Hand-over note: visit to the national agency for vocational colleges

The agency equips college workshops and buys by open tender. It wants a six-axis collaborative robot arm that students can load, teach and run at an open bench, about 500 a year. Each bidder's figures are checked on a sample.

What they need:
- 5 kg payload, its centre 30 mm beyond the tool face. Reach 922 mm, from the shoulder axis to the last axis.
- 180°/s on every axis, and at least 140° of travel each way.
- Return to a taught point within ±0.05 mm.
- No more than 25 kg, as two people move it between benches.
- The benches have a 170 mm round pad with four M8 threads on a 132 mm circle. Two 8 mm pins stand opposite each other on that circle, midway between threads.
- Their grippers fit ISO 9409-1-50-4-M6 and plug into an eight-pole M12 socket: 24 V, up to 1 A, with digital and analogue signals. Students guide the arm by hand and want two buttons near the tool.
- It stands next to machine tools: dust, coolant splashes, 0 to 45 °C, IP54.
- There is no fence. The arm must notice contact and stop, and must not sink when power fails. The tender cites ISO 10218-1 and ISO/TS 15066.
- No cables outside the arm that could catch a sleeve, apart from the one at the foot.
- Power is 48 V DC from a separate control box of 900 W at most. The box is another lot of the tender, but we may say what it has to feed.
- College technicians repair the arms. They must be able to change a failed joint in their own workshop with hand tools, and want few kinds of spare joint on the shelf.

Processes and suppliers are open.

# The design

**What the load asks of each axis**

1. The worst case is the arm stretched level, with the wrist turned so that the load lies furthest out. The last axis stands 102 mm from wrist 1, and the load's centre 130 mm along it, so the lever beyond wrist 1 is √(102² + 130²) = 165 mm.
   - Shoulder: 49 N × 0.985 m = 48 N m from the load. The moving arm adds about 15.2 kg × 9.81 × 0.46 m = 69 N m, with estimated link masses. Total about 117 N m.
   - Elbow: about 50 N m, estimated the same way.
   - Wrist 1: 49 N × 0.165 m = 8.1 N m from the load, about 10 N m with the wrist's own weight.

**Six axes from two kinds of joint**

2. I use two joint sizes, three of each. One size throughout would mean a single spare. But the large reducer weighs 1.4 kg against 0.38 kg, so three large ones in the wrist add 3.1 kg and some 26 N m at the shoulder. The small one peaks at 28 N m and can't serve there.

3. Each joint is a T: a barrel with its output at one end, a cap at the other and a port at the side. Barrels are Ø114 and Ø76. Shoulder, elbow and wrist 1 are parallel. The upper arm stands 137 mm beside the base axis, and the forearm steps back by 137 mm into its plane. A fork-shaped elbow would keep both links in one plane, but needs a different housing and blocks folding. Here 137 − 44 − 42.5 = 50.5 mm stays open between the straight tubes, so fingers have room there. A whole hand needs 100 mm by ISO 13854, so it can be squeezed there, and this must be measured for the speed limit too.

4. Centres are 425 and 395 mm, plus 102 mm in the wrist: 922 mm. A 28 mm spacer carries wrist 2 further out. The elbow could fold to 160°, but wrist 1's axis would then be only 395 × sin 20° = 135 mm from the upper arm's centreline, and a hand between them could be crushed. So the controller must stop it at ±140°, where the axis is 395 × sin 40° = 254 mm away.

**Drive, hold and measure around a hole**

5. The reducers are hollow strain wave units, sizes 25 and 14. Planetary gears are easier to drive backwards by hand, but their backlash works against ±0.05 mm, and a hollow one is longer. With the flexspline held, the ratio is 101, so 180°/s needs 30 × 101 = 3,030 rpm. The motors are frameless, wound for 3,100 and 5,000 rpm.

| | Large | Small |
|---|---|---|
| Worst load | 117 N m | 10 N m |
| Reducer, rated / peak | 67 / 157 N m | 7.8 / 28 N m |
| Motor × 101 × 0.75 efficiency | 106 N m | 19 N m |
| Brake × 101 | 252 N m | 35 N m |

   Full stretch lies between rated and peak in both sizes. A larger reducer would need a wider barrel and a heavier arm, so I accept this for short moves; thermistors reduce the drive in long ones.

6. Each joint has two absolute 18-bit encoders. One count at the output is 2π/262,144 × 985 mm = 0.024 mm at the load, so one joint alone would use up half of the ±0.05 mm. The motor's encoder divides it by 101; the output's gives the position at switch-on.

7. Contact is sensed from motor current. Torque sensors would feel lighter touches, but add a flexible, wired piece to every joint.

**Joining links without a flange that sticks out**

8. Axial flange screws that can be reached from outside need a rim beyond the barrel. Instead a spigot enters a socket, and countersunk radial screws clamp the two under a rubber ring or collar: ten M4 on Ø99, eight M3 on Ø63. Ten M4 at 4 kN give 10 × 4,000 × 0.12 × 0.0495 = 238 N m. Closing the fit uses some of this; I estimate at least 188 N m left, and 31 N m in the small size. The play is only 0.02 mm nominal, so spigots and sockets are gauged.

**Links, and how they are made at 500 a year**

9. The upper arm is a 6061 tube, Ø88 × 3, 267 mm long. At 117 N m its ends, bored out to a 2.7 mm wall, see 117,000 × 44 / 659,000 = 8 MPa, so stiffness and dents govern. A casting with 5 mm walls would weigh 0.94 kg over that length against 0.56 kg. The tube is bonded over 30 mm on two turned flanges, with three spring pins at each end.

10. Base, forearm and housings are A356 castings, because they bend, branch and blend. The forearm and housings are cast round cores; bores and coupling faces are machined, with 1.5 mm of stock. The reducer bolts to a seat deep in the barrel, not to the thin wall round it (1.75 mm in the large size).

11. Flanges, bearing plates, spacer and tool end are turned from 6061-T6 bar. Shafts are C45, hardened and ground. Caps are moulded in PC-ABS, 1,500 of each size, with 0.6° of draft. Rubber rings and collars are moulded, gaskets die cut, and flat steel plates laser cut.

**Keeping coolant out and wires in**

12. At each joint a rubber lip presses a PTFE ring against the housing, and the two turn together. The lip is bent 0.6 ± 0.33 mm, so it still touches at the worst stack of tolerances. Foam lies under the caps, and rubber collars close the upper arm's ends.

13. Wires pass through 12 and 7 mm tubes on the joint axes. Grommets grip them, so they twist along their length. Each joint unplugs at its neighbour's board, the first one at plugs in the base.

14. The box must feed three 48 V rails: motors; brakes with gate drivers; logic with the tool. At a stop the drives slow down and drop their brakes, and the first two rails are cut after 0.5 s. A turning motor can't feed the brake rail, so the brakes close.

**Bought**

Reducers, motors, brakes, encoder rings and readers, bearings, wave washers, snap rings, shims, thermal pads, seals, grommets (except the base cable's), bushes, clips, buttons, M12 socket, plugs, wires, standoffs, pins, screws, washers, and the cable clip's stud and nut.

**Building a joint, then the arm**

1. Bond the stator in its housing and the rotor on its shaft; fit the bearing plates and wave washer.
2. Add the reducer, then the output flange with its cable tube.
3. Add the brake; shim the motor's encoder ring; in large joints add the heat bridge. Add the board, then shim the output's ring.
4. Bond and pin the upper arm on the bench, with its collars pushed back. Screw the spacer onto wrist 2.
5. Couple from base to tool, plugging in wires through each port. Once a coupling's screws are tight, roll down its ring or push its collar home. In small joints the cable plate goes on after the plug.
6. Fit the bottom cover, then the caps, and calibrate.

To change a joint: switch off, prop up the arm beyond it so that it can't fall, open its own cap and the neighbouring ones (at the base, the bottom cover), unplug, take off the cable plates in small joints, roll back the ring or collar and take out the radial screws. The tool end is unplugged once it is drawn off. Wrist 2 also has eight axial screws in its spacer, reached once that is off wrist 1.

**Check against the brief**

- Payload: met for short moves, at 117 of 157 N m and 10 of 28 N m. That leaves the shoulder 40 N m for speeding up, so starts at full stretch must be gentle, and long work there is derated. The agency must be asked whether this is enough for its lessons. The base joint's roller bearing is tilted by about the same 117 N m, which its maker must confirm.
- Reach: met, 922 mm.
- Speed: met at rated motor torque. Lifting 5 kg at full stretch needs more than the motor's 106 N m, so full speed is missed there. The large motor must give 117 / (101 × 0.75) = 1.54 N m at 3,030 rpm and some to spare, as the masses and the 0.75 are estimates, to be tested; it will draw more current. Among students the speed limit below comes first.
- Travel: met by the joints themselves, ±160° at the elbow and ±175° elsewhere. The controller is to hold the elbow to ±140°, just what is asked; the model still has ±160°. Missed at the shoulder on a flat bench: its axis is 155 mm up, so the elbow's 57 mm radius touches the bench at about 103° from upright. 140° would need an axis 57 + 425 × cos 40° = 383 mm up, so the agency must be asked whether the joint's own travel counts. With the elbow folded to 160°, wrist 2's cap, 57 mm from wrist 1's axis, would clear the shoulder joint by only 135 − 57 − 57 = 21 mm when the wrist is turned away from the upper arm. At the elbow's limit of 140° a hand still has room while the wrist is turned away, 395 × sin 40° − 57 − 57 = 140 mm. Turned inwards, the last joint comes within 254 − 102 − 38 − 44 = 70 mm of the upper arm, and a gripper closer still, so a hand could be crushed there too. The controller must keep the elbow's limit, block the elbow's contact with the bench, and stop wrist and gripper while a hand still has room before the upper arm, the shoulder joint and the base. It must also block their contact with the forearm, which the tool end can reach when wrist 1 folds back; squeezes there are to be measured for the speed limit below.
- Repeatability: to be tested.
- Mass: met by estimate, 22 kg.
- Foot: met, Ø149 on the 170 mm pad, with the given holes.
- Tool face, socket and buttons: met in fit; 1.5 A planned at 24 V, to be tested warm. Guiding by hand is to be tested too, as the reducers are stiff to drive backwards and the motors must help.
- IP54 and 0 to 45 °C: to be tested.
- Contact and the two safety standards: to be tested. Current sensing is the weak spot. At full stretch 180°/s is 3.14 × 0.985 = 3.1 m/s from the shoulder alone, more when other axes turn too, and the arm notices a student only by hitting one. It needs a monitored speed limit that stays on in every lesson, found by measuring blows and squeezes; work will be slower.
- Holding without power: met on brake torque, 252 against 117 N m and 35 against 10 N m. How far the arm drops before the brakes close is to be tested. Closing on a moving arm, they can put up to 252 and 35 N m through the joints, more than the couplings' 188 and 31 N m and the reducers' peaks. This shock must be worked out before release; it may call for weaker brakes or stronger couplings.
- Cables: met; only the foot cable is outside.
- Supply: met only if combined moves are planned for it. Lifting at full stretch and full speed, the shoulder alone takes 117 N m × 3.14 rad/s / 0.75 = 490 W before its motor's own losses, and the motor rail's 10 A fuse allows 480 W for long, so such lifts must be short.
- Repair: met with hand tools and two joint sizes, but a spare needs the wires for its place in the arm and its zero set afterwards, and wrist 3 a bare, unmarked output flange. A damaged upper arm is replaced whole.

Against the reducers' peaks, the small coupling has the thinnest margin, 31 against 28 N m. The tool flange's four M3 hold about 4 × 1,670 N × 0.12 × 0.02875 m = 23 N m by friction, and its 3 mm dowel takes the rest at peak.

**Next steps**

The model below has none of these changes yet.

1. Get the agency's two answers. A bigger reducer or a taller base would alter the castings, so their release waits.
2. Choose the large motor, and work out the brakes' shock. These too hold up release.
3. Program and measure the speed limit, the elbow's limit and the blocked poses. Drawings can go out before, but no arm may reach a college.

design.py (build123d, millimetres) builds the pieces and their assembly, and ends with product, the parts list, where each made piece names the folder of its shop programs. Its other words: bodies: what moves as one, the first standing still; joins: how the copies of a body hold; joints: a tree, each at 0 in the pose drawn; couples: gears, screws, belts and cables; order: each copy with the way it comes from, and how far; show: about six seconds of the product at work; stands: false if it is held, hung or bolted down; mounted: what a wall, door or bench holds; carries: the load of its use; yearly: how many are made in a year; spec: the ratings, loads, sizes and flows of such a product; drives: what moves each axis; tools: tool points with their payload; harnesses: wires and cables with their ends, holds and runs, cut to length; tolerances: datums, sizes and fits that matter, by piece. Part 1 of 3:

FILE: design.py
"""Six-axis collaborative robot arm, 5 kg, 922 mm: three large and three small joint modules, two links and a tool end."""
import functools
import math
from types import SimpleNamespace

from build123d import *


# ---- Links and pose
UPPER_ARM, FOREARM, SPACER, TOOL_FACE = 425, 395, 28, 100
BASE_TURN, SHOULDER_LEAN, ELBOW_BEND, WRIST_LIFT, WRIST_SWING, TOOL_TURN = 152.5, 45, 26.5, 17.5, 90, 58

# ---- Joint modules, as (large, small). z runs along the axis toward the cap and x toward the side port, from where the two cross
JOINT_SIZES = dict(
    name=("Large", "Small"),
    r=(57, 38), port=(60, 42), out=(77, 60),  # barrel; port face along x; output face along -z
    band=(5, 3), ring=(8.5, 7), ring_r=(54.8, 36),  # the flange's bare band; the trim ring's width and seat
    seam=(38, 25.5), top=(74, 57), crown=(4.5, 3), bevel=(11, 6.5),  # the cap's lower edge and top on the axis; its edge radius, and the crease below it
    panel_r=(40.5, 27), dish_r=(46.5, 31.5), blend=(26, 18),  # face panel and its dish; widest blend of barrel and port
    spigot_r=(49.5, 31.5), spigot=(13.5, 9.5), port_r=(43, 26),  # coupling spigot and its bore
    m=(4, 3), radial_n=(10, 8), radial_at=(9.7, 6.5), radial_r=(54.6, 35.8), radial_len=(12, 10),  # coupling screws
    pin=(2, 2), pin_len=(6, 6), pin_out=(3, 2), pin_r=(52, 34),  # clocking pin
    gear=(25, 14), gear_r=(55, 35), gear_front=(-58, -45), gear_back=(-24, -22),  # reducer's size, rim and faces
    teeth_r=(31.75, 17.8), teeth=(11, 7), spline_r=(42.5, 25), hat=(3, 2.5), hat_r=(43, 24), race=(19, 12),  # its inside
    gear_n=(12, 8), fixed_r=(51, 32), fixed_len=(35, 25), output_r=(38.5, 22), output_len=(12, 10),  # its screws
    front_seal=(67, 37), back_seal=(90, 54),  # bores of its O-rings
    stator_r=(42.5, 25), gap_r=(31.5, 17.5), rotor_r=(25.5, 13), stack_at=(-9.5, -11), stack=(13, 8),  # motor
    coil=(5.5, 4), coil_rim=(2.2, 1.6), lead_r=(38, 22.3), lead_hole=(9, 6),  # its end windings and leads
    bearing=("6805", "6803"), shaft_r=(12.5, 8.5), inner_r=(14.4, 9.95), outer_r=(18.5, 13), wide=(7, 5),  # motor bearings
    lip_r=(17.5, 12.5), lip=(5, 4), nose_r=(22, 16.5), hub_r=(22, 15.5),  # lip seal; hubs of the two bearing plates
    pilot=(0.007, 0.005), gear_pilot=(0.012, 0.008),  # a side: the middles of k6 in the housing and of m6 in the reducer
    keeper_r=(51, 31.4), puller_r=(19.5, 12.1),  # the adapter plate's own screws; the wave generator's puller threads
    bore_r=(9.5, 6), tube_r=(7.5, 4.5), way_r=(6, 3.5), tube_seal_r=(10.5, 6.5),  # shaft's bore; cable tube and its seal
    tube_bearing=("6702", "679"), tube_rings=((8.7, 10.5, 4), (5.5, 7, 4.5)),  # the tube's bearing: radii of its rings, width
    wave=(0.5, 0.35), wave_wide=(3, 2), wave_free=(3.5, 2.7), preload=(175, 68),  # the wave washer's strip, free height and fitted force
    rear=(12, 5), rear_t=(5, 4), post_r=(46.5, 28),  # rear plate's seat and thickness; standoffs
    brake_r=(35, 20.5), brake=(15, 11), brake_screw_r=(31, 16.8), code_r=(19, 13.5),  # brake; encoder rings
    board_r=(51, 32), board_x=(43, 26), upper_post=(12, 10), boss_r=(32, 19), bundle=(4.6, 2.8),  # board, cap bosses, wires
    plug_x=(37, 22), plug_y=(35, 26), brake_y=(14, 9), arch=(66, 49),  # the board's plugs, and the top of the wires' loops
    motor_lead=(76, 58), sensor_lead=(65, 55), brake_lead=(55, 48), tube_loops=((49, 55), (40,)), port_loops=((72, 92), (55,)),  # free lengths of wire
    motor_nm=(1.4, 0.25), rpm=(3100, 5000), motor_amps=(12, 3.4),  # at rated torque
    brake_nm=(2.5, 0.35), brake_watts=(8, 4),  # to pull in; the board then holds it open at half the voltage
    rated=(67, 7.8), peak=(157, 28),
)
SEAM_SLOPE, TOP_SLOPE, BEVEL_SLOPE = 20, 4, 12  # of the cap's lower edge and top, rising toward the port; of its side above the crease
SEAT, REGISTER, WALL = -19, 2, 5  # the adapter plate's seat; depth of pilots; the housing's wall
FIT, RUN, LEAD_IN, EDGE = 0.015, 0.25, 0.5, 0.3  # a side: a slip fit's play, running gap; chamfers
BEARING_PRESS, SEAT_PRESS, SNUG, SPIGOT_PLAY = 0.004, 0.0025, 0.005, 0.01  # a side: k5 under inner rings, K6 round the front bearing, close play, play in couplings
STOCK = 1.5  # left on castings for machining
SLIDE, STRETCH = 1.5, 0.6  # PTFE ring; the trim ring's stretch
# The trim ring's slanted lip is bent 0.6 +-0.33: housing, adapter plate and flange 0.03 each, PTFE 0.04, reducer 0.1, rubber 0.1 (ISO 3302 M1)
LIP_HIGH, LIP_THICK, LIP_LEAN, LIP_BENT = 2.7, 0.95, 1, 0.6  # it bears on the PTFE with about 20 N
LIP_ROOM, LIP_ROOM_WIDE = 0.7, 2  # the flange's groove that the bent lip leans into
TUBE_SEAL, TUBE_STOP, TUBE_SLIP, TUBE_PRESS = 3, 0.8, 0.005, 0.02  # the cable tube's seal, shoulder, and fits a side
SNAP, SNAP_WIDE, SNAP_GROOVE, SNAP_DEEP, CAM_RECESS = 1.2, 1.75, 1.3, 0.3, 2.5  # snap rings SW; the wave generator's recess for one
KEEPER_M, KEEPER_LEN, KEEPER_SUNK, RETAINER_OUT = 2.5, 10, 0.2, 2.35  # the adapter plate's screws; from the front bearing to those that retain it
BRIDGE_X, BRIDGE_Y, BRIDGE_WINDOW, BRIDGE_SCREW = (-43, -33, -21), 27, 16, (-38.5, 21.5)  # the heat bridge: its back, step and front
BRIDGE_DECK, PAD, PAD_AT = 4, (10, 30, 2.5), (-27, -3, 36.7)  # its deck, and the thermal pad under the large boards' switches
GASKET, GASKET_ROOM, SKIRT, SEAM_GAP = 3, 2, 1.1, 0.5  # foam gasket, free and squeezed; the cap's skirt that hides it
CAP_WALL, CAP_DRAFT, DISH, PANEL = 2.2, 0.6, 1.2, 1
RIB_ANGLES = (25, 155, 205, 335)  # ribs that centre the cap in the housing
WAVE, POST_SEAT, CODE, READ_GAP, READER, PCB, PLATE = 1.5, 2, 4, 0.5, 0.9, 1.6, 3  # heights in the joint's stack
WAVES, WAVE_GAP, WAVE_STEP, WAVE_END = 3, 0.02, 60, 320  # wave washer: waves a turn, gap between turns; degrees of the step between them and on to each end
SHIM, SHIM_WIDE, SLEEVE_WALL, BOARD_GAP = 0.5, 3, 0.8, 0.5  # shims under the encoder rings, chosen from 0.1 to 1; the output ring's sleeve
SET_M, SET_LEN, SET_FLAT, SET_ANGLE = 2, 4, 0.2, 115  # the encoder rings' set screws face the low side of the rim
END_STEP, FLAT = 0.5, 0.5  # the shaft's two ends, and its drive flats
GRIP_HOLE, GRIP_SLOT, WIDE_GRIP, MEDIUM_GRIP, NARROW_GRIP = 6, 3, 3.8, 2.6, 2.2  # the wire grommets' hole, its open slot, and their bores
OUTLET_Y, OUTLET_LOOP = 44, 60  # the large board's fused socket, and the free length of its wires
CHAIN = ("+48V", "GND", "CAN_H", "+48V_AUX", "+48V_SAFE", "CAN_L")  # the wires from joint to joint, as a six-pole plug has them
BUS_PAIR, BUS_PAIR_D = {"CAN_H": "yellow", "CAN_L": "green"}, 1.8  # the two of them that are twisted together
TRUNK_PLUGS = (("GND", "+48V"), ("+48V_AUX", "+48V_SAFE", "CAN_H", "CAN_L"))  # the same in the large joints' two plugs
SLOTS, POLES = 18, 20  # of the motors
MARK_D, MARK, INDEX = 2, 3, 0.4  # zero marks at the couplings; depth of the index at each housing's mouth
TICKS, TICK_D, TICK = 72, 1, 0.25  # the scale on the wrist's output flanges
PITCH = {2: 0.4, 2.5: 0.45, 3: 0.5, 4: 0.7, 5: 0.8, 6: 1, 12: 0.75, 16: 1.5}
CLEAR = {2.5: 2.7, 3: 3.4, 4: 4.5, 8: 9}
HEAD = {CLEAR[m]: 2.24 * m + 2 * sunk for m, sunk in ((KEEPER_M, KEEPER_SUNK), (3, 0), (4, 0))}  # ISO 10642

# ---- Base
FOOT_R, FOOT, CONE_TOP, BASE_TOP = 74.5, 20, 65, 78
BOLT_R, POCKET_R, POCKET_ANGLE = 66, 8.5, 32  # four M8 with ISO 7089 washers on a circle of 132
BASE_ROOM_R, COVER_R, COVER_AT, COVER, COVER_SCREW_R = 52, 60, 3, 1, 56
NOTCH_ANGLE, NOTCH_R, NOTCH_Z, CABLE, GROMMET_IN = 45, 6.5, 7.5, 8, 59.5
GROMMET_BORE, GROMMET_SQUEEZE, GROMMET_KEY, GROMMET_KEY_AT = 7.2, 0.3, 16, 64.5  # it grips cable and notch, and a round key keeps it from sliding out
PRONG, PRONG_Y = 3, 4.5  # two prongs of the bottom cover hold the grommet up
CLIP_X, CLIP_Z = 36, 6.3  # on the bottom cover
LUG_ANGLES, LUG_R, LUG_Z, LUG_D, LUG_HIGH, EARTH_WASHER = (270, 180), 44, 14, 12, 18, 0.5  # cast lugs for the earth screw and the wires' clip
INLINE_X, INLINE_Y, INLINE_Z = (-10, 3), 0, 24  # where the two pairs of plugs lie in the base

# ---- Upper arm, from the port's face
TUBE_R, TUBE_WALL, TUBE_AT = 44, 3, 19
PLUG_R, PLUG, BOND, PLUG_WALL, PINNED_WALL = 41.3, 30, 0.08, 4, 6  # bonded lap
LAP_PIN, LAP_PIN_LEN, LAP_PIN_AT, LAP_PIN_ANGLES = 3, 6, 4.5, (0, 110, -110)  # spring pins in blind holes clock and retain it
COLLAR_R, COLLAR_SKIRT, COLLAR, COLLAR_TOP_R, COLLAR_BLEND = 57.5, 11, 28, 46, 6
COLLAR_LAND, BEAD_SEAT_R, BEAD, BEAD_CATCH, WAIST = 2.5, 53.9, 1.5, 1, 2  # its sealing neck and bead; the flange's waist for the screws

# ---- Forearm
ELBOW_END, ELBOW_R = 66, 42.5  # where the bend runs out into the tapered tube
FORE_WALL = 5

# ---- Wrist spacer
SPACER_SEAM = 0.2  # it bears on the end of the spigot, clear of the port's face
SPACER_GASKET, SPACER_GASKET_ROOM, SPACER_GASKET_R = 1, 0.65, 36.5  # the foam ring in that seam, free and squeezed; its recess

# ---- Tool end, from the last coupling's face; the flange is ISO 9409-1-50-4-M6
TOOL_BODY, TOOL_RIM, FITTING_Z = 29, 5, -14
ISO_SPIGOT_R, ISO_RECESS_R, ISO_CIRCLE_R, ISO_RECESS, ISO_DEPTH = 31.49, 15.75, 25, 10, 6  # the spigot is 63 h8, the recess 31.5 H7
BUTTON_ANGLES, BUTTON_SEAT = (135, 225), 35.5
SOCKET_ANGLE, SOCKET_SEAT = 315, 33  # M12 tool socket, sunk flush
AXIAL_R, AXIAL_NOTCH, AXIAL_SUNK = 28.75, 6.5, 5  # screws that pass notches of a spigot, their heads sunk clear of the socket
DOWEL, DOWEL_LEN, DOWEL_ANGLE, DOWEL_SLIP = 3, 8, 55, 0.02  # clocks the flange to the body
TOOL_BOARD_R, TOOL_POST_R, TOOL_POST, TOOL_POST_ANGLES = 24.5, 20.5, 6, (55, 150, 240)
TOOL_LINES = ("AI", "AO", "DI1", "DI2", "+24V_OUT", "DO1", "DO2", "GND")  # the socket's eight poles

UP, DOWN = (Align.CENTER, Align.CENTER, Align.MIN), (Align.CENTER, Align.CENTER, Align.MAX)
sin, cos, tan = (lambda a, f=f: f(math.radians(a)) for f in (math.sin, math.cos, math.tan))


class Module:
    """One size of joint, with the levels that follow from its sizes."""

    def __init__(j, k):
        vars(j).update({key: pair[k] for key, pair in JOINT_SIZES.items()})
        j.ring_at = j.band - j.out
        j.mouth = j.ring_at + j.ring + SLIDE + 0.03
        j.web = j.spigot + 0.5 - j.out
        j.room_r, j.rear_r = j.r - WALL, j.r - WALL - 1.5
        j.step_r = j.stator_r - j.coil_rim + 1
        j.brake_at = j.rear + j.rear_t
        j.wave_at = j.brake_at - 1.5 - WAVE
        j.rear_bearing = j.wave_at - j.wide
        j.lip_at = j.gear_back - 2 - j.lip
        j.end_r = j.shaft_r - END_STEP
        j.code_seat = j.brake_at + j.brake + 1.1
        j.motor_code = j.code_seat + SHIM
        j.steady = SimpleNamespace(shaft_r=j.tube_r, **dict(zip(("inner_r", "outer_r", "wide"), j.tube_rings)))
        j.steady_at = j.code_seat - j.steady.wide
        j.board = j.motor_code + CODE + READ_GAP + READER
        j.output_code = j.board + PCB + READER + READ_GAP
        j.tube_to = j.output_code + CODE + 0.5
        j.lower_post = round(j.board - j.rear - POST_SEAT)
        j.plate = j.board + PCB + j.upper_post
        j.drop_x = (j.board_x + j.room_r) / 2
        j.grip_x = j.drop_x - 1.5
        j.port_face = Pos(j.port, 0, 0) * Rot(0, 90, 0)
        j.seam_plane = Plane(Pos(0, 0, j.seam) * Rot(0, -SEAM_SLOPE, 0))
        j.rim_plane = Plane(Pos(0, 0, j.seam - SEAM_GAP / cos(SEAM_SLOPE)) * Rot(0, -SEAM_SLOPE, 0))
        j.gasket_at = j.rim_plane.location * Pos(GASKET_ROOM / 2 * tan(SEAM_SLOPE), 0, 0)
        j.top_plane = Plane(Pos(0, 0, j.top) * Rot(0, -TOP_SLOPE, 0))


LARGE, SMALL = Module(0), Module(1)
SIDE_STEP = LARGE.port + LARGE.out
TUBE_LEN = UPPER_ARM - 2 * (LARGE.port + TUBE_AT)
WRIST = Pos(FOREARM, 0, -SIDE_STEP) * Rot(0, 180, 0)  # the first wrist housing on the forearm
TOOL_FLANGE = TOOL_FACE - SMALL.out - TOOL_BODY


# ---- Features that pieces share
def at(z):
    return Pos(0, 0, z)


def turn(angle):
    return Rot(0, 0, angle)


FLIP = Rot(180, 0, 0)


def circle_of(r, n, z, start=0, down=False):
    """Places on a bolt circle; each one's z points out of the work."""
    return [turn(start + 360 * k / n) * Pos(r, 0, z) * Rot(180 * down, 0, 0) for k in range(n)]


def radial(r, z, angle):
    return turn(angle) * Pos(r, 0, z) * Rot(0, 90, 0)


def radial_screws(j, r):
    return [radial(r, j.radial_at, 360 * (k + 0.5) / j.radial_n) for k in range(j.radial_n)]


def chamfered(corners):
    """The points of an outline whose corners are (r, z) or (r, z, chamfer)."""
    points = []
    for before, (r, z, *size), after in zip(corners[-1:] + corners[:-1], corners, corners[1:] + corners[:1]):
        for other in (before, after) if size else ():
            share = size[0] / math.dist((r, z), other[:2])
            points.append((r + (other[0] - r) * share, z + (other[1] - z) * share))
        if not size and (r, z) != before[:2]:
            points.append((r, z))
    return points


def half_section(corners):
    with BuildSketch(Plane.XZ, mode=Mode.PRIVATE) as section:
        Polygon(*chamfered(corners), align=None)
    return section.sketch


def sleeve(r0, r1, z0, z1):
    return [(r0, z0), (r1, z0), (r1, z1), (r0, z1)]


def turned(corners):
    with BuildPart() as piece:
        revolve(half_section(corners), Axis.Z)
    return piece.part


def holes(what, places, d, depth, kind="drill"):
    """A pattern of holes: drill, blind (to the drill's point), cone (countersunk), sink (a flat seat), ream, tap (blind) or nut (tapped through)."""
    return SimpleNamespace(what=what, places=places, d=d, depth=depth, kind=kind)


def drill(*patterns):
    for p in patterns:
        with Locations(*p.places):
            Cylinder(p.d / 2, p.depth, align=DOWN, mode=Mode.SUBTRACT)
            if p.kind == "tap":
                Cylinder((p.d - PITCH[p.d]) / 2, p.depth + 2 * PITCH[p.d], align=DOWN, mode=Mode.SUBTRACT)
            if p.kind == "cone":
                with Locations(at(1)):
                    Cone(p.d / 2, HEAD[p.d] / 2 + 1, (HEAD[p.d] - p.d) / 2 + 1, align=DOWN, mode=Mode.SUBTRACT)


def spigot_outline(j, z=0):
    return [(j.spigot_r - SPIGOT_PLAY, z), (j.spigot_r - SPIGOT_PLAY, z + j.spigot, LEAD_IN), (j.port_r, z + j.spigot)]


def spigot_holes(j, face):
    return [holes("coupling threads", [face * p for p in radial_screws(j, j.spigot_r)], j.m, j.spigot_r - j.port_r + 0.5, "nut"),
            holes("pin hole", [face * Pos(j.pin_r, 0, 0)], j.pin, j.pin_len - j.pin_out, "ream")]


def socket_holes(j, face, sunk=0):
    return [holes("coupling screw holes", [face * p for p in radial_screws(j, j.radial_r - sunk)], CLEAR[j.m], j.radial_r - sunk - j.spigot_r + 0.5, "cone"),
            holes("pin clearance", [face * Pos(j.pin_r, 0, 0) * FLIP], j.pin + 0.2, j.pin_out + 0.3, "sink")]


def zero_marks(j, face):
    return holes("zero marks", [face * p for p in circle_of(j.r, 2, 0, 90)], MARK_D, MARK, "sink")


def index_mark(j):
    return holes("index mark", circle_of(j.r + MARK_D / 2 - INDEX, 1, j.mouth, 180, down=True), MARK_D, MARK, "sink")


def keeper_screws(j, z):
    return circle_of(j.keeper_r, 2, z, 90, down=True)


def retainer_screws(j):
    return circle_of(j.outer_r + RETAINER_OUT, 3, SEAT + REGISTER)


def bridge_screws(z):
    return [Pos(BRIDGE_SCREW[0], side * BRIDGE_SCREW[1], z) for side in (1, -1)]


def fixed_screws(j, z):
    return circle_of(j.fixed_r, j.gear_n, z, 180 / j.gear_n, down=True)


def output_screws(j, z):
    return circle_of(j.output_r, j.gear_n, z, down=True)


def posts(j, z):
    return circle_of(j.post_r, 4, z, 45)


def cap_screws(j, z):
    return circle_of(j.boss_r, 4, z, 45)


def brake_screws(j, z):
    return circle_of(j.brake_screw_r, 3, z)


def encoder_seats(j):
    """The flats for the set screws of the motor's ring and the output's. Each ring lies on a shim that is chosen for a gap of 0.5 +-0.05:
    the motor's by depth gauge from the standoffs' tops, before the board goes on, and the output's from the board's top."""
    return (j.end_r - SET_FLAT, j.motor_code), (j.tube_r - SET_FLAT, j.output_code)


def set_screw_flat(r, z):
    with Locations((r, 0, z)):
        Box(1, 2 * r, 2 * CODE, align=(Align.MIN, Align.CENTER, Align.MIN), mode=Mode.SUBTRACT)


# ---- Joint housing
def barrel_blend(j, side):
    """The blend in one corner between barrel and port: narrow at the crotch, wide toward the flanks."""
    sections = []
    for angle in range(-80, 81, 10):
        y, w, size = (j.r - 0.3) * sin(angle), (j.r - 0.3) * cos(angle), 2.5 + j.blend * sin(angle) ** 2
        a, mid, b, c, d, e = [Vector(w + u, y, side * (w + v)) for u, v in
                              ((size, 0), (size * (1 - sin(45)),) * 2, (0, size), (-3, size), (-3, -3), (size, -3))]
        sections.append(Wire([Edge.make_three_point_arc(a, mid, b), *(Edge.make_line(p, q) for p, q in ((b, c), (c, d), (d, e), (e, a)))]))
    return Solid.make_loft(sections)


@functools.cache
def housing_skin(j, stock=0):
    """Barrel and side port as one solid."""
    with BuildPart() as skin:
        with Locations(at(j.mouth - stock) * turn(180)):
            Cylinder(j.r, 2 * j.out, align=UP)
        with Locations(Rot(0, 90, 0)):
            Cylinder(j.r - 0.2, j.port + stock, align=UP)
        add([barrel_blend(j, 1), barrel_blend(j, -1)])
        split(bisect_by=j.rim_plane.offset(stock), keep=Keep.BOTTOM)
    return skin.part


def port_room(j, reach):
    """The cored room behind the port: it opens into the barrel above the motor, for the wires"""
    with BuildPart() as motor_wall:
        with Locations(at(j.rear + STOCK) * turn(180)):
            Cylinder(j.r, 2 * j.out, align=DOWN)
        with Locations((j.rear_r, 0, -3)):
            Box(j.r, 2 * j.r, j.r, align=(Align.MIN, Align.CENTER, Align.MIN), mode=Mode.SUBTRACT)
    with BuildPart() as room:
        with Locations(Rot(0, 90, 0)):
            Cylinder(j.port_r, j.port + j.spigot + reach, align=UP)
        add(motor_wall.part, mode=Mode.SUBTRACT)
    return room.part


def housing_bores(j):
    """Reducer's room, stator seat, register of the rear plate, and the room for brake and board"""
    shoulder = j.stack_at + j.stack
    return [(0, j.mouth), (j.gear_r + RUN, j.mouth), (j.gear_r + RUN, SEAT), (j.stator_r, SEAT, LEAD_IN), (j.stator_r, shoulder),
            (j.step_r, shoulder), (j.step_r, j.rear, EDGE), (j.room_r, j.rear), (j.room_r, j.top), (0, j.top)]


def housing_holes(j):
    return [*spigot_holes(j, j.port_face), holes("reducer threads", fixed_screws(j, SEAT), j.m, 9.5, "tap"),
            holes("adapter threads", keeper_screws(j, SEAT), KEEPER_M, 8.5, "tap"), holes("standoff threads", posts(j, j.rear), 3, 6, "tap")]


def housing(j):
    skin, room, spigot = housing_skin(j), port_room(j, 1), turned([(j.port_r, 0), *spigot_outline(j)])
    with BuildPart() as piece:
        add(skin)
        add(room, mode=Mode.SUBTRACT)
        add(j.port_face * spigot)
        revolve(half_section(housing_bores(j)), Axis.Z, mode=Mode.SUBTRACT)
        drill(*housing_holes(j), zero_marks(j, j.port_face), index_mark(j))
    return piece.part


# ---- Cap
@functools.cache
def cap_skin(j, wall=0):
    """The cap's outside, or with a wall its inside, running on below the seam."""
    crease_r = j.r - wall - (j.top - j.bevel - j.seam) * tan(CAP_DRAFT)
    with BuildPart() as skin:
        Cone(j.r - wall + j.seam * tan(CAP_DRAFT), j.r - wall + (j.seam - 100) * tan(CAP_DRAFT), 100, align=UP)
        with Locations(j.top_plane.location * Pos(-j.bevel * tan(TOP_SLOPE), 0, -j.bevel)):
            Cone(crease_r + j.top * tan(BEVEL_SLOPE), crease_r - j.top * tan(BEVEL_SLOPE), 2 * j.top, mode=Mode.INTERSECT)
        split(bisect_by=j.top_plane.offset(-wall), keep=Keep.BOTTOM)
        fillet(skin.faces().sort_by(Axis.Z)[-1].edges(), j.crown - wall)
        with Locations(j.top_plane.offset(-wall - DISH)):
            Cone(j.panel_r + 1 + wall / 2, 2 * j.dish_r - j.panel_r - 1 + wall / 2, 2 * DISH, align=UP, mode=Mode.SUBTRACT)
    return skin.part


def cap_wells(j):
    """The sunk seats of the cap's screws, under the face panel"""
    well = turned([(0, 0), (1.8, 0), (1.85, 2), (3.1, 2), (3.1 + 30 * tan(CAP_DRAFT), 32), (0, 32)])
    return [place * well for place in cap_screws(j, j.plate + PLATE)]


def cap_rib(j, angle):
    rim = j.seam + j.room_r * cos(angle) * tan(SEAM_SLOPE)
    with BuildPart() as rib:
        for z in (rim - 2.5, j.top + 5):
            grow = (z - rim) * tan(0.5)
            with BuildSketch(Plane.XY.offset(z)):
                with Locations((j.r, 0)):
                    Rectangle(WALL + 2 + grow, 1 + 2 * grow, align=(Align.MAX, Align.CENTER))
        loft()
        extrude(half_section([(j.room_r - 0.5, rim - 3), (j.r + 1, rim - 3), (j.r + 1, rim + GASKET), (j.room_r, rim + GASKET)]), 3, both=True, mode=Mode.SUBTRACT)
    return turn(angle) * rib.part


@functools.cache
def cap_fittings(j):
    """Screw bosses and ribs, up to the middle of the wall"""
    middle, ribs = cap_skin(j, CAP_WALL / 2), [cap_rib(j, angle) for angle in RIB_ANGLES]
    with BuildPart() as fittings:
        with Locations(*cap_screws(j, j.plate + PLATE)):
            Cone(4.5, 4.5 + 30 * tan(CAP_DRAFT), 30, align=UP)
        add(ribs)
        add(middle, mode=Mode.INTERSECT)
    return fittings.part


def cap_rebate(j):
    """The gasket's room behind the skirt"""
    return cap_skin(j, SKIRT).split(j.seam_plane.offset(GASKET_ROOM - SEAM_GAP), Keep.BOTTOM)


def cap(j):
    outside, inside, fittings, wells = cap_skin(j), [cap_skin(j, CAP_WALL), cap_rebate(j)], cap_fittings(j), cap_wells(j)
    with BuildPart() as piece:
        add(outside)
        add(inside, mode=Mode.SUBTRACT)
        split(bisect_by=j.seam_plane, keep=Keep.TOP)
        add(fittings)
        add(wells, mode=Mode.SUBTRACT)
    return piece.part


def face_panel(j):
    with BuildPart() as piece:
        Cylinder(j.panel_r, PANEL, align=UP)
    return piece.part


def gasket_radii(j):
    return j.r - SKIRT - 0.3, j.room_r + 0.3


def cap_gasket(j):
    with BuildPart() as piece:
        with BuildSketch():
            for r, mode in zip(gasket_radii(j), (Mode.ADD, Mode.SUBTRACT)):
                Ellipse(r / cos(SEAM_SLOPE), r, mode=mode)
        extrude(amount=GASKET)
    return piece.part


# ---- Output side
def output_flange_outline(j):
    neck_r, seat_r = j.gear_r - 0.2, j.tube_r - TUBE_SLIP - TUBE_PRESS
    return [(j.spigot_r, -j.out, LEAD_IN), (j.r, -j.out, EDGE), (j.r, j.ring_at), (j.ring_r, j.ring_at), (j.ring_r, j.mouth - 0.4),
            (neck_r, j.mouth - 0.4), (neck_r, j.gear_front + REGISTER, LEAD_IN), (j.spline_r, j.gear_front + REGISTER, LEAD_IN),
            (j.spline_r, j.gear_front), (seat_r, j.gear_front, EDGE), (seat_r, j.web + TUBE_STOP), (j.way_r, j.web + TUBE_STOP), (j.way_r, j.web), (j.spigot_r, j.web)]


def lip_room(j):
    """Floor, rim, and both walls."""
    return j.ring_r - LIP_ROOM, j.r, j.ring_at + j.ring - LIP_ROOM_WIDE, j.ring_at + j.ring


def output_flange_holes(j):
    return [*socket_holes(j, at(-j.out)), holes("output screw holes", output_screws(j, j.web), CLEAR[j.m], j.gear_front - j.web)]


def scale_ticks(j):
    return holes("scale ticks", circle_of(j.r + TICK_D / 2 - TICK, TICKS, -j.out, down=True), TICK_D, j.band, "sink")


def output_flange(j, *marks):
    with BuildPart() as piece:
        revolve(half_section(output_flange_outline(j)), Axis.Z)
        revolve(half_section(sleeve(*lip_room(j))), Axis.Z, mode=Mode.SUBTRACT)
        drill(*output_flange_holes(j), *marks)
    return piece.part


def trim_ring_outline(j):
    """From the bore's foot round the outside to the lip's tip, and down the lip's inside."""
    bore_r, r, top = j.ring_r - STRETCH, j.r + 0.1, j.ring + LIP_BENT
    root = top - LIP_HIGH
    return [(bore_r, 0), (r, 0), (r, root), (r - LIP_LEAN, top), (r - LIP_LEAN - LIP_THICK, top), (r - LIP_THICK, root), (bore_r, root - EDGE)]


def trim_ring(j):
    with BuildPart() as piece:
        revolve(half_section(trim_ring_outline(j)), Axis.Z)
        fillet(piece.edges().filter_by(GeomType.CIRCLE).group_by(SortBy.RADIUS)[-1], 0.5)
    return piece.part


def slide_ring_outline(j):
    return sleeve(j.ring_r + 0.1, j.r - 0.1, 0, SLIDE)


def cable_tube_outline(j, grinding_stock=0):
    r, foot = j.tube_r - TUBE_SLIP + grinding_stock, j.web + TUBE_STOP
    return [(j.way_r, foot), (r, foot, EDGE + grinding_stock), (r, j.tube_to, EDGE + grinding_stock), (j.way_r, j.tube_to)]


def cable_tube(j):
    """Pressed into the output flange; it runs in a seal and a ball bearing, and has a flat for the encoder ring's screw."""
    with BuildPart() as piece:
        revolve(half_section(cable_tube_outline(j)), Axis.Z)
        set_screw_flat(*encoder_seats(j)[1])
    return piece.part


def encoder_sleeve_outline(j):
    """Stands on the tube's bearing and carries the output's encoder ring, through the board"""
    return sleeve(j.tube_r + FIT, j.tube_r + SLEEVE_WALL, j.code_seat, j.output_code - SHIM)


def tube_grommet(j, bore=None):
    bore_r = bore / 2 if bore else j.way_r - 0.6
    return turned([(bore_r, -4), (j.way_r + 0.1, -4, EDGE), (j.way_r + 0.1, 0), (j.tube_r - 0.4, 0), (j.tube_r - 0.4, 1), (bore_r, 1, 0.6)])


# ---- Motor's shaft and bearing plates
# The wave generator is rigid, so the three pilots and the front bearing have transition fits, and only the rear bearing slides (H6).
# Its seat is clocked against the reducer's pilot before the reducer goes on: 0.02 off centre at most.
def adapter_plate_outline(j):
    rib_r, seat_r, back = j.outer_r - 1.5, j.outer_r - SEAT_PRESS, SEAT + REGISTER
    return [(j.lip_r, j.lip_at, LEAD_IN), (j.nose_r, j.lip_at, LEAD_IN), (j.nose_r, j.gear_back - 1.5), (j.hat_r + j.gear_pilot, j.gear_back - 1.5, EDGE),
            (j.hat_r + j.gear_pilot, j.gear_back), (j.gear_r, j.gear_back, EDGE), (j.gear_r, SEAT, LEAD_IN), (j.stator_r + j.pilot, SEAT),
            (j.stator_r + j.pilot, back, EDGE), (seat_r, back, EDGE), (seat_r, j.gear_back), (rib_r - 0.5, j.gear_back),
            (rib_r - 0.5, j.lip_at + j.lip), (j.lip_r, j.lip_at + j.lip)]


def adapter_plate_holes(j):
    return [holes("reducer screw holes", fixed_screws(j, j.gear_back), CLEAR[j.m], SEAT - j.gear_back),
            holes("adapter screw holes", keeper_screws(j, j.gear_back), CLEAR[KEEPER_M], SEAT - j.gear_back, "cone"),
            holes("retainer threads", retainer_screws(j), 3, 4.8, "tap")]


def adapter_plate(j):
    with BuildPart() as piece:
        revolve(half_section(adapter_plate_outline(j)), Axis.Z)
        drill(*adapter_plate_holes(j))
    return piece.part


def rear_plate_outline(j):
    front, floor = j.rear_bearing + 0.5, j.wave_at + WAVE
    return [(j.outer_r, front, LEAD_IN), (j.hub_r, front, EDGE), (j.hub_r, j.rear - REGISTER), (j.step_r + j.pilot, j.rear - REGISTER, LEAD_IN),
            (j.step_r + j.pilot, j.rear), (j.rear_r, j.rear, LEAD_IN), (j.rear_r, j.brake_at, LEAD_IN), (j.inner_r + 0.6, j.brake_at),
            (j.inner_r + 0.6, floor), (j.outer_r, floor)]


def rear_plate_holes(j):
    return [holes("standoff seats", posts(j, j.brake_at), 9, j.rear_t - POST_SEAT, "sink"), holes("standoff holes", posts(j, j.rear + POST_SEAT), CLEAR[3], POST_SEAT),
            holes("motor lead hole", [Pos(-j.lead_r, 0, j.brake_at)], j.lead_hole, j.rear_t + REGISTER),
            holes("brake threads", brake_screws(j, j.brake_at), 3, j.brake_at - j.rear_bearing, "nut"),
            *[holes("bridge threads", bridge_screws(j.brake_at), 3, j.rear_t, "nut")] * (j is LARGE)]


def rear_plate(j):
    with BuildPart() as piece:
        revolve(half_section(rear_plate_outline(j)), Axis.Z)
        drill(*rear_plate_holes(j))
    return piece.part


def lead_bush(j):
    return turned(sleeve(j.lead_hole / 2 - 0.4, j.lead_hole / 2 - FIT, 0, j.rear_t))


def heat_bridge_holes():
    return holes("screw holes", bridge_screws(PAD_AT[2] - BRIDGE_DECK), CLEAR[3], PAD_AT[2] - BRIDGE_DECK - LARGE.brake_at)


def make_heat_bridge():
    """Stands on the rear plate, astride the leads, and reaches over the brake to lead the switches' heat to the housing."""
    j, (back, step, front), deck = LARGE, BRIDGE_X, PAD_AT[2] - BRIDGE_DECK
    with BuildPart() as piece:
        with BuildSketch(Plane.XY.offset(j.brake_at)):
            with Locations(((back + front) / 2, 0)):
                Rectangle(front - back, 2 * BRIDGE_Y)
                Rectangle(front - back, 2 * BRIDGE_WINDOW, mode=Mode.SUBTRACT)
            Circle(j.brake_r + 3 * RUN, mode=Mode.SUBTRACT)
        extrude(amount=deck - j.brake_at)
        with BuildSketch(Plane.XY.offset(deck)):
            with Locations(((step + front) / 2, 0)):
                Rectangle(front - step, 2 * BRIDGE_Y)
        extrude(amount=BRIDGE_DECK)
        drill(heat_bridge_holes())
    return piece.part


def shaft_ends(j):
    """Where the two flatted ends begin and end: the wave generator's, and that of brake hub and encoder ring."""
    return (j.gear_front + 1, j.gear_front + 1 + CAM_RECESS + j.teeth), (j.brake_at + 1, j.motor_code + CODE - 0.5)


def snap_grooves(j):
    """In front of the wave generator and of the front bearing: floor, rim, and both walls."""
    return [(r - SNAP_DEEP, r + 1, z - SNAP_GROOVE, z) for r, z in ((j.end_r, shaft_ends(j)[0][0] + CAM_RECESS), (j.shaft_r, j.gear_back))]


def motor_shaft_outline(j, grinding_stock=0):
    (front, cam), (hub, back) = shaft_ends(j)
    shoulder_r, rotor, rotor_end, socket_r = j.inner_r - 0.3, j.stack_at - 2, j.stack_at + j.stack + 2, j.steady.outer_r - BEARING_PRESS - grinding_stock
    cam_r, seat_r = (r + BEARING_PRESS + grinding_stock for r in (j.end_r, j.shaft_r))
    tail_r, ring_r = seat_r if grinding_stock else j.shaft_r - FIT, j.end_r - SNUG + grinding_stock
    return [(j.tube_seal_r, front, EDGE), (cam_r, front, EDGE), (cam_r, cam), (seat_r, cam, EDGE), (seat_r, SEAT + REGISTER),
            (shoulder_r, SEAT + REGISTER), (shoulder_r, rotor - 1.5), (j.rotor_r + 1.5, rotor - 1.5), (j.rotor_r + 1.5, rotor),
            (j.rotor_r - FIT, rotor), (j.rotor_r - FIT, rotor_end, LEAD_IN), (shoulder_r, rotor_end), (shoulder_r, j.rear_bearing),
            (seat_r, j.rear_bearing), (seat_r, hub), (tail_r, hub), (tail_r, j.code_seat), (ring_r, j.code_seat), (ring_r, back, EDGE), (socket_r, back, EDGE),
            (socket_r, j.steady_at), (j.bore_r, j.steady_at), (j.bore_r, front + TUBE_SEAL), (j.tube_seal_r, front + TUBE_SEAL)]


def motor_shaft(j):
    with BuildPart() as piece:
        revolve(half_section(motor_shaft_outline(j)), Axis.Z)
        for groove in snap_grooves(j):
            revolve(half_section(sleeve(*groove)), Axis.Z, mode=Mode.SUBTRACT)
        for r, (z0, z1) in zip((j.end_r, j.shaft_r), shaft_ends(j)):
            with Locations((r - FLAT, 0, z0)):
                Box(2, j.shaft_r * 2, z1 - z0, align=(Align.MIN, Align.CENTER, Align.MIN), mode=Mode.SUBTRACT)
        set_screw_flat(*encoder_seats(j)[0])
    return piece.part


def drive_board(j):
    with BuildPart() as piece:
        with BuildSketch():
            Circle(j.board_r)
            Rectangle(2 * j.board_x, 2 * j.r, mode=Mode.INTERSECT)  # the wires pass at the two flats
            Circle(j.tube_r + SLEEVE_WALL + BOARD_GAP, mode=Mode.SUBTRACT)
            with Locations(*posts(j, 0)):
                Circle(1.6, mode=Mode.SUBTRACT)
        extrude(amount=PCB)
    return piece.part


def cable_plate_holes(j):
    return [holes("cap threads", cap_screws(j, PLATE), 3, PLATE, "nut")]


def wire_grips(j, z):
    return [Pos(x, 0, z) for x in (j.grip_x, 0)]


def cable_plate_outline(j):
    """A cross on the standoffs; its two grommets grip the wires over the tube and over the way to the port"""
    with BuildSketch(mode=Mode.PRIVATE) as outline:
        Circle(j.code_r)
        for angle in (45, 135):
            SlotCenterToCenter(2 * j.post_r, 9, rotation=angle)
        with Locations((j.grip_x / 2, 0)):
            SlotCenterToCenter(j.grip_x, GRIP_HOLE + 5)
        for place, angle, length in zip(wire_grips(j, 0), (-90, 180), (GRIP_HOLE, j.code_r)):  # the wires slip out sideways, one by one
            with Locations(place * turn(angle)):
                Rectangle(length, GRIP_SLOT, align=(Align.MIN, Align.CENTER), mode=Mode.SUBTRACT)
        with Locations(*wire_grips(j, 0)):
            Circle(GRIP_HOLE / 2, mode=Mode.SUBTRACT)
        with Locations(*posts(j, 0)):
            Circle(CLEAR[3] / 2, mode=Mode.SUBTRACT)
    return outline.sketch


def wire_grommet(bore):
    r, top = GRIP_HOLE / 2, PLATE + 1
    with BuildPart() as piece:
        revolve(half_section([(bore / 2, -1, EDGE), (r + 1, -1, EDGE), (r + 1, 0), (r, 0), (r, PLATE), (r + 1, PLATE), (r + 1, top, EDGE), (bore / 2, top, EDGE)]), Axis.Z)
        Box(0.1, GRIP_HOLE, 3 * top, align=(Align.CENTER, Align.MIN, Align.CENTER), mode=Mode.SUBTRACT)
    return piece.part


def cable_plate(j):
    with BuildPart() as piece:
        extrude(cable_plate_outline(j), PLATE)
        drill(*cable_plate_holes(j))
    return piece.part


# ---- Bought parts of a joint
def flatted_bore(r, z0, z1):
    with BuildSketch(Plane.XY.offset(z0), mode=Mode.PRIVATE) as bore:
        Circle(r)
        with Locations((r - FLAT + FIT, 0)):
            Rectangle(2, 2 * r, align=(Align.MIN, Align.CENTER), mode=Mode.SUBTRACT)
    extrude(bore.sketch, z1 - z0, mode=Mode.SUBTRACT)


def seal_groove(bore, z0, z1):
    revolve(half_section(sleeve(bore / 2 - 0.2, bore / 2 + 1.2, z0, z1)), Axis.Z, mode=Mode.SUBTRACT)


def flexspline(j):
    front, brim = j.gear_front + 1, j.gear_back - j.hat
    with BuildPart() as piece:
        revolve(half_section([(j.teeth_r - 0.6, front), (j.teeth_r - 0.1, front), (j.teeth_r - 0.1, brim), (j.gear_r, brim), (j.gear_r, j.gear_back),
                              (j.hat_r, j.gear_back, LEAD_IN), (j.hat_r, brim + 0.5), (j.teeth_r - 0.6, brim + 0.5)]), Axis.Z)
        seal_groove(j.back_seal, j.gear_back - 0.8, j.gear_back)
        drill(holes("screw holes", fixed_screws(j, brim), CLEAR[j.m], j.hat))
    return piece.part


def output_bearing(j):
    back = j.gear_back - j.hat
    with BuildPart() as piece:
        revolve(half_section([(j.spline_r + 0.05, back - j.race), (j.gear_r, back - j.race, EDGE), (j.gear_r, back), (j.spline_r + 0.05, back)]), Axis.Z)
        revolve(half_section(raceway(j, 0.05)), Axis.Z, mode=Mode.SUBTRACT)
        drill(holes("screw holes", fixed_screws(j, back - j.race), CLEAR[j.m], j.race))
    return piece.part


def raceway(j, play):
    """The row of crossed rollers."""
    z, size = j.gear_back - j.hat - j.race / 2, j.race / 5 + play
    return [(j.spline_r - size, z), (j.spline_r, z - size), (j.spline_r + size, z), (j.spline_r, z + size)]


def circular_spline(j):
    mesh, back = j.gear_front + 1 + j.teeth, j.gear_back - j.hat - 1
    with BuildPart() as piece:
        revolve(half_section([(j.teeth_r, j.gear_front), (j.spline_r - FIT, j.gear_front, LEAD_IN), (j.spline_r - FIT, back),
                              (j.teeth_r + 1.5, back), (j.teeth_r + 1.5, mesh), (j.teeth_r, mesh)]), Axis.Z)
        revolve(half_section(raceway(j, 0)), Axis.Z)
        seal_groove(j.front_seal, j.gear_front, j.gear_front + 0.8)
        drill(holes("threads", output_screws(j, j.gear_front), j.m, 2 * j.m + 1))
    return piece.part


def puller_threads(j):
    return holes("puller threads", circle_of(j.puller_r, 2, shaft_ends(j)[0][0], 90, down=True), j.m, j.teeth)


def wave_generator(j):
    front, cam = shaft_ends(j)[0]
    hub_r, back = j.end_r + SNAP_WIDE + 0.4, front + j.teeth
    with BuildPart() as piece:
        revolve(half_section([(0, front + CAM_RECESS), (hub_r, front + CAM_RECESS), *sleeve(hub_r, j.teeth_r - 0.7, front, back), (hub_r, cam), (0, cam)]), Axis.Z)
        for z in (front, back - 1):  # between the rings of the flexible bearing
            revolve(half_section(sleeve(0.78 * j.teeth_r, 0.92 * j.teeth_r, z, z + 1)), Axis.Z, mode=Mode.SUBTRACT)
        flatted_bore(j.end_r, front, cam)
        drill(puller_threads(j))
    return piece.part


def snap_ring(floor_r, rim_r, z0, z1):
    with BuildPart() as piece:
        revolve(half_section(sleeve(floor_r, floor_r + SNAP_WIDE, z1 - SNAP, z1)), Axis.Z)
        with Locations((rim_r, 0, z0)):
            Box(rim_r, 2.5, SNAP_GROOVE, align=UP, mode=Mode.SUBTRACT)
    return piece.part


def winding_slots(j, mode):
    with Locations(*circle_of((j.gap_r + j.stator_r) / 2, SLOTS, j.stack_at, 10)):
        Box((j.stator_r - j.gap_r) / 2, j.gap_r / 6, j.stack, align=UP, mode=mode)


def stator(j):
    with BuildPart() as piece:
        revolve(half_section(sleeve(j.gap_r, j.stator_r - 0.025, j.stack_at, j.stack_at + j.stack)), Axis.Z)
        with Locations(*circle_of(j.gap_r, SLOTS, j.stack_at, 10)):
            Box(2.4, 1.2, j.stack, align=UP, mode=Mode.SUBTRACT)
        winding_slots(j, Mode.SUBTRACT)
    return piece.part


def windings(j):
    r0, r1, z0, z1 = j.gap_r + 1.3, j.stator_r - j.coil_rim, j.stack_at, j.stack_at + j.stack
    with BuildPart() as piece:
        for z, end in ((z0, z0 - j.coil), (z1, z1 + j.coil)):
            revolve(half_section([(r0, z), (r1, z), (r1, end, 0.5), (r0, end, 1)]), Axis.Z)
            with Locations(*circle_of((r0 + r1) / 2, SLOTS, end, 10)):
                Box(r1 - r0 + 2, 1, 1.5 * j.coil, mode=Mode.SUBTRACT)
        winding_slots(j, Mode.ADD)
    return piece.part


def rotor(j):
    with BuildPart() as piece:
        revolve(half_section([(j.rotor_r, j.stack_at - 2, LEAD_IN), *sleeve(j.rotor_r, j.gap_r - 0.6, j.stack_at - 2, j.stack_at + j.stack + 2)[1:]]), Axis.Z)
        with Locations(*circle_of(j.gap_r - 0.6, POLES, j.stack_at - 2, 9)):
            Box(4, 0.5, j.stack + 4, align=UP, mode=Mode.SUBTRACT)
    return piece.part


def ball_track(j, play):
    """Where the row of balls lies in the inner ring."""
    r, z, ball = j.inner_r + play, j.wide / 2, j.wide / 4 - play / 2
    return [(r, z - ball), (r - ball / 2, z - ball / 2), (r - ball / 2, z + ball / 2), (r, z + ball)]


def bearing_inner(j):
    return turned([(j.shaft_r, 0, EDGE), (j.inner_r, 0), *ball_track(j, 0), (j.inner_r, j.wide), (j.shaft_r, j.wide, EDGE)])


def bearing_outer(j):
    return turned([(j.inner_r + 0.03, 0), (j.outer_r, 0, EDGE), (j.outer_r, j.wide, EDGE), (j.inner_r + 0.03, j.wide), *ball_track(j, 0.03)[::-1]])


def wave_washer(j):
    """Two nested turns of one strip, as fitted."""
    pitch, rim_r = j.wave + WAVE_GAP, j.outer_r - EDGE
    swing = (WAVE - j.wave - pitch) / 2
    levels = {a: swing * (1 + cos(WAVES * a)) + pitch * min(1, max(0, 0.5 + a / WAVE_STEP)) for a in range(-WAVE_END, WAVE_END + 1, 10)}
    rims = [Edge.make_spline([(r * cos(a), r * sin(a), z) for a, z in levels.items()]) for r in (rim_r - j.wave_wide, rim_r)]
    with BuildPart() as piece:
        extrude(Face.make_surface_from_curves(*rims), amount=j.wave, dir=(0, 0, 1))
    return piece.part


def lip_seal(j):
    return turned([(j.shaft_r, 0.5), (j.shaft_r + 1.2, 0.5), (j.shaft_r + 1.5, j.lip - 1.2), (j.lip_r - 1.2, j.lip - 1.2), (j.lip_r - 1.2, 0),
                   (j.lip_r + 0.1, 0), (j.lip_r + 0.1, j.lip, LEAD_IN), (j.shaft_r + 0.6, j.lip), (j.shaft_r - 0.15, 1.2)])


def tube_seal(j):
    """Keeps the reducer's grease out of the gap between shaft and cable tube."""
    r, rim_r = j.tube_r, j.tube_seal_r
    return turned([(r + 0.1, 0.4), (r + 0.5, 0.4), (r + 0.9, TUBE_SEAL - 0.8), (rim_r - 0.7, TUBE_SEAL - 0.8), (rim_r - 0.7, 0),
                   (rim_r + 0.1, 0), (rim_r + 0.1, TUBE_SEAL, EDGE), (r + 0.5, TUBE_SEAL), (r - 0.08, 0.8)])


def brake(j):
    disc = j.brake - 5
    with BuildPart() as piece:
        revolve(half_section([(j.shaft_r + 3, 0), (j.brake_r, 0, LEAD_IN), (j.brake_r, j.brake, LEAD_IN), (j.shaft_r + 3, j.brake)]), Axis.Z)
        revolve(half_section(sleeve(j.shaft_r, j.brake_screw_r - 2.5, disc - 0.2, disc + 2.2)), Axis.Z, mode=Mode.SUBTRACT)
        revolve(half_section(sleeve(j.brake_r - 0.6, j.brake_r, disc - 0.2, disc + 2.2)), Axis.Z, mode=Mode.SUBTRACT)  # the armature's gap
        drill(holes("screw holes", brake_screws(j, j.brake), CLEAR[3], j.brake), holes("seats", brake_screws(j, j.brake), 6, j.brake - 10))
    return piece.part

def brake_disc(j):
    with BuildPart() as piece:
        with Locations(at(1)):
            Cylinder(j.shaft_r + 2.5, j.brake - 1, align=UP)
        with Locations(at(j.brake - 5)):
            Cylinder(j.brake_screw_r - 3, 2, align=UP)
        flatted_bore(j.shaft_r, 1, j.brake)
    return piece.part


def shim(r):
    return turned(sleeve(r, r + SHIM_WIDE, -SHIM, 0))


def set_screw_hole(j):
    return radial(j.code_r, CODE / 2, SET_ANGLE)


def encoder_ring(j, bore_r):
    with BuildPart() as piece:
        revolve(half_section(sleeve(bore_r, j.code_r, 0, CODE)), Axis.Z)
        drill(holes("thread", [set_screw_hole(j)], SET_M, j.code_r))
    return piece.part


def set_screw():
    with BuildPart() as piece:
        revolve(half_section([(0, -SET_LEN), (SET_M / 2, -SET_LEN, 0.12 * SET_M), (SET_M / 2, 0), (0, 0)]), Axis.Z)
        with BuildSketch():
            RegularPolygon(0.45, 6, major_radius=False)
        extrude(amount=-0.8 * SET_M, mode=Mode.SUBTRACT)
    return piece.part


def make_encoder_reader():
    with BuildPart() as piece:
        Box(5, 5, READER, align=UP)
    return piece.part


def screw(m, length, button=False):
    """ISO 4762, or ISO 7380 with the button head."""
    d, high, key = ({3: (5.7, 1.65, 2), 4: (7.6, 2.2, 2.5)} if button else {3: (5.5, 3, 2.5), 4: (7, 4, 3)})[m]
    head = [(d / 2, 0.15 * high), (0.45 * d, 0.4 * high), (0.22 * d, high)] if button else [(d / 2, high, 0.1 * m)]
    with BuildPart() as piece:
        revolve(half_section([(0, -length), (m / 2, -length, 0.12 * m), (m / 2, 0), (d / 2, 0), *head, (0, high)]), Axis.Z)
        with BuildSketch(Plane.XY.offset(high)):
            RegularPolygon(key / 2, 6, major_radius=False)
        extrude(amount=-0.55 * high, mode=Mode.SUBTRACT)
    return piece.part


def make_retainer_screw():  # ISO 7380-2
    plain = screw(3, 4, True)
    with BuildPart() as piece:
        add(plain)
        Cylinder(3.45, 0.6, align=UP)
    return piece.part


def make_lap_pin():  # ISO 8752, as fitted
    r = LAP_PIN / 2
    with BuildPart() as piece:
        revolve(half_section([(r - 0.6, -LAP_PIN_LEN), (r, -LAP_PIN_LEN, EDGE), (r, 0, EDGE), (r - 0.6, 0)]), Axis.Z)
        Box(LAP_PIN, 0.4, LAP_PIN_LEN, align=(Align.MIN, Align.CENTER, Align.MAX), mode=Mode.SUBTRACT)
    return piece.part


def make_earth_washer():  # DIN 6798 A, pressed flat
    with BuildPart() as piece:
        with BuildSketch():
            Circle(4)
            Circle(2.15, mode=Mode.SUBTRACT)
            with PolarLocations(4, 11):
                Rectangle(2, 0.3, mode=Mode.SUBTRACT)
        extrude(amount=EARTH_WASHER)
    return piece.part


def make_thermal_pad():
    with BuildPart() as piece:
        Box(*PAD, align=UP)
    return piece.part


def countersunk_screw(m, length):
    with BuildPart() as piece:
        revolve(half_section([(0, -length), (m / 2, -length, 0.12 * m), (m / 2, -0.62 * m), (0.94 * m, -0.18 * m), (0.94 * m, 0), (0, 0)]), Axis.Z)
        with BuildSketch():
            RegularPolygon((m + 1) / 4, 6, major_radius=False)
        extrude(amount=-0.37 * m, mode=Mode.SUBTRACT)
    return piece.part


def standoff(length, stud):
    with BuildPart() as piece:
        with BuildSketch():
            RegularPolygon(2.75, 6, major_radius=False, rotation=30)
        extrude(amount=length)
        Cylinder(1.5, stud, align=DOWN)
        drill(holes("thread", [at(length)], 3, min(6, length - 1.5)))
    return piece.part


def pin(d, length):
    return turned([(0, 0), (d / 2, 0, 0.1 * d), (d / 2, length, 0.1 * d), (0, length)])


def nut(m, flats, high):
    with BuildPart() as piece:
        with BuildSketch():
            RegularPolygon(flats / 2, 6, major_radius=False)
            Circle(m / 2, mode=Mode.SUBTRACT)
        extrude(amount=high)
    return piece.part


# ---- Base
EARTH_AT, STAY_AT = LUGS = [turn(angle) * Pos(LUG_R, 0, LUG_Z) * FLIP for angle in LUG_ANGLES]


def base_outline():
    return [(BASE_ROOM_R, COVER_AT), (COVER_R + 0.3, COVER_AT), (COVER_R + 0.3, 0), (FOOT_R, 0, LEAD_IN), (FOOT_R, FOOT), (LARGE.r, CONE_TOP),
            (LARGE.r, BASE_TOP, EDGE), *spigot_outline(LARGE, BASE_TOP), (LARGE.port_r, BASE_TOP - 2), (BASE_ROOM_R - 2, BASE_TOP - 12)]


def cover_screws(z):
    return circle_of(COVER_SCREW_R, 4, z, NOTCH_ANGLE + 25, down=True)


def base_holes():
    return [*spigot_holes(LARGE, at(BASE_TOP)), holes("bolt holes", circle_of(BOLT_R, 4, 0, down=True), CLEAR[8], FOOT),
            holes("locating holes", circle_of(BOLT_R, 2, 0, NOTCH_ANGLE + 90, down=True), 8, 10, "ream"),  # 8 H7
            holes("cover threads", cover_screws(COVER_AT), 3, 6.5, "tap"),
            holes("grommet key", circle_of(GROMMET_KEY_AT, 1, 0, NOTCH_ANGLE, down=True), GROMMET_KEY, NOTCH_Z - 1, "sink"),
            holes("lug seats", [place * at(STOCK) for place in LUGS], LUG_D + 1, STOCK, "sink"), holes("lug threads", LUGS, 4, 10, "tap")]


def base_lugs():
    with BuildPart() as lug:
        with BuildSketch(Plane.XY.offset(LUG_Z - STOCK)):
            with Locations(*[turn(angle) * Pos(LUG_R, 0) for angle in LUG_ANGLES]):
                Circle(LUG_D / 2)
                Rectangle(LUG_D, LUG_D, align=(Align.MIN, Align.CENTER))
        extrude(amount=LUG_HIGH)
    return lug.part


def notch_outline(x, r=NOTCH_R):
    with BuildSketch(Plane.YZ.offset(x), mode=Mode.PRIVATE) as arch:
        with Locations((0, NOTCH_Z)):
            Circle(r)
            Rectangle(2 * r, NOTCH_Z, align=(Align.CENTER, Align.MAX))
    return arch.sketch


def make_base():
    apex, reach, lug = BOLT_R - POCKET_R / sin(POCKET_ANGLE), 30, base_lugs()
    with BuildPart() as piece:
        revolve(half_section(base_outline()), Axis.Z)
        add(lug)
        with BuildSketch(mode=Mode.PRIVATE) as pocket:
            Polygon((apex, 0), (apex + reach, -reach * tan(POCKET_ANGLE)), (apex + reach, reach * tan(POCKET_ANGLE)), align=None)
            fillet(pocket.vertices().sort_by(Axis.X)[0], POCKET_R)
        for place in circle_of(0, 4, FOOT):
            extrude(place * pocket.sketch, CONE_TOP - FOOT, mode=Mode.SUBTRACT)
        extrude(turn(NOTCH_ANGLE) * notch_outline(0), FOOT_R + 1, mode=Mode.SUBTRACT)
        drill(*base_holes(), zero_marks(LARGE, at(BASE_TOP)))
    return piece.part


def make_bottom_cover():
    with BuildPart() as piece:
        with BuildSketch():
            Circle(COVER_R)
            with Locations((0, PRONG_Y), (0, -PRONG_Y)):
                Rectangle(GROMMET_KEY_AT - EDGE, PRONG, align=(Align.MIN, Align.CENTER))
            with Locations(*[(turn(-NOTCH_ANGLE) * p).position for p in cover_screws(0)]):
                Circle(CLEAR[3] / 2, mode=Mode.SUBTRACT)
            with Locations((CLIP_X, CLIP_HX)):
                Circle(2.5, mode=Mode.SUBTRACT)
        extrude(amount=COVER)
    return piece.part


def make_base_grommet():
    """It stays on the trailing cable, and is pushed up into the notch with it."""
    with BuildPart() as piece:
        with Locations((GROMMET_KEY_AT - GROMMET_IN, 0)):
            Cylinder(GROMMET_KEY / 2, NOTCH_Z - 1, align=UP)
        split(bisect_by=Plane.YZ)
        extrude(notch_outline(0, NOTCH_R + GROMMET_SQUEEZE), FOOT_R - 1 - GROMMET_IN)
        with Locations((0, PRONG_Y + PRONG), (0, -PRONG_Y - PRONG)):
            Box(GROMMET_KEY_AT - GROMMET_IN, 3 * PRONG, COVER_AT, align=(Align.MIN, Align.CENTER, Align.MIN), mode=Mode.SUBTRACT)
        with Locations(at(NOTCH_Z) * Rot(0, 90, 0)):
            Hole(GROMMET_BORE / 2)
    return piece.part


# The P-clip that relieves the base cable
CLIP_D = 8  # diameter of the cable, pipe or hose that it holds
CLIP_W = 12  # width of the steel band
CLIP_T = 0.8  # thickness of the band
CLIP_LINER = 1.5  # thickness of the rubber under the band
CLIP_BEND = 1.5  # inner radius of the upper leg's bend
CLIP_HOLE = 5.3  # screw hole
CLIP_HX = 12.5  # from the bundle's axis to the screw
CLIP_END = 18.5  # from the bundle's axis to the legs' end
CLIP_RUN = 4.7  # straight rubber on the lower leg
CLIP_ARC = 281  # how far the rubber goes round the loop
CLIP_WIDE = 14.4  # width over the rubber
STAY_D, STAY_W, STAY_T, STAY_BEND, STAY_HOLE, STAY_HX, STAY_END = 4, 10, 1.2, 1, 4.4, 10, 15  # the nylon one that keeps the first joint's twist from the plugs
STAY_LEGS, STAY_WASHER = 2 * STAY_T + 0.2, 0.8


def clip_band(bore, wide, thick, bend, hole, hole_x, end_x):
    r, b = (bore + thick) / 2, bend + thick / 2  # to the middle of the band: the loop, the upper leg's bend
    zl, zu = r + thick / 2, 1.5 * thick + 0.2
    fall = math.asin((zl - zu - b) / (r + b))
    xb = (r + b) * math.cos(fall)
    deg = math.degrees(fall)
    with BuildPart() as band:
        with BuildLine(Plane.XZ) as path:
            Line((end_x, thick / 2), (0, thick / 2))
            CenterArc((0, zl), r, -90, -270 - deg)
            CenterArc((xb, zu + b), b, 180 - deg, 90 + deg)
            Line((xb, zu), (end_x, zu))
        with BuildSketch(Plane(origin=(end_x, 0, thick / 2), x_dir=(0, 1, 0), z_dir=(-1, 0, 0))):
            Rectangle(wide, thick)
        sweep(path=path.line)
        with Locations((hole_x, 0)):
            Cylinder(hole / 2, 10, mode=Mode.SUBTRACT)
        fillet(band.edges().filter_by(Axis.Z).group_by(Axis.X)[-1], 0.4 * wide)  # the legs' rounded ends
    return band.part


def make_clip_band():
    return clip_band(CLIP_D + 2 * CLIP_LINER, CLIP_W, CLIP_T, CLIP_BEND, CLIP_HOLE, CLIP_HX, CLIP_END)


def make_wire_clip():
    return clip_band(STAY_D, STAY_W, STAY_T, STAY_BEND, STAY_HOLE, STAY_HX, STAY_END)


def make_clip_liner():
    r = CLIP_D / 2 + CLIP_LINER  # the band's inside
    zl = r + CLIP_T
    with BuildPart() as liner:
        with BuildSketch(Plane.YZ) as channel:  # a channel that grips the band's edges
            with Locations((0, (CLIP_T + CLIP_LINER - 0.8) / 2)):
                Rectangle(CLIP_WIDE, CLIP_T + CLIP_LINER + 0.8)
            with Locations((0, CLIP_T / 2)):
                Rectangle(CLIP_W + 0.1, CLIP_T + 0.1, mode=Mode.SUBTRACT)
            with Locations((0, -0.5)):
                Rectangle(CLIP_W - 4, 1.2, mode=Mode.SUBTRACT)
        extrude(amount=CLIP_RUN)
        revolve(channel.sketch, axis=Axis((0, 0, zl), (0, 1, 0)), revolution_arc=CLIP_ARC)
        split(bisect_by=Plane.XY)  # the screw presses the lips flat on the face below
    return liner.part
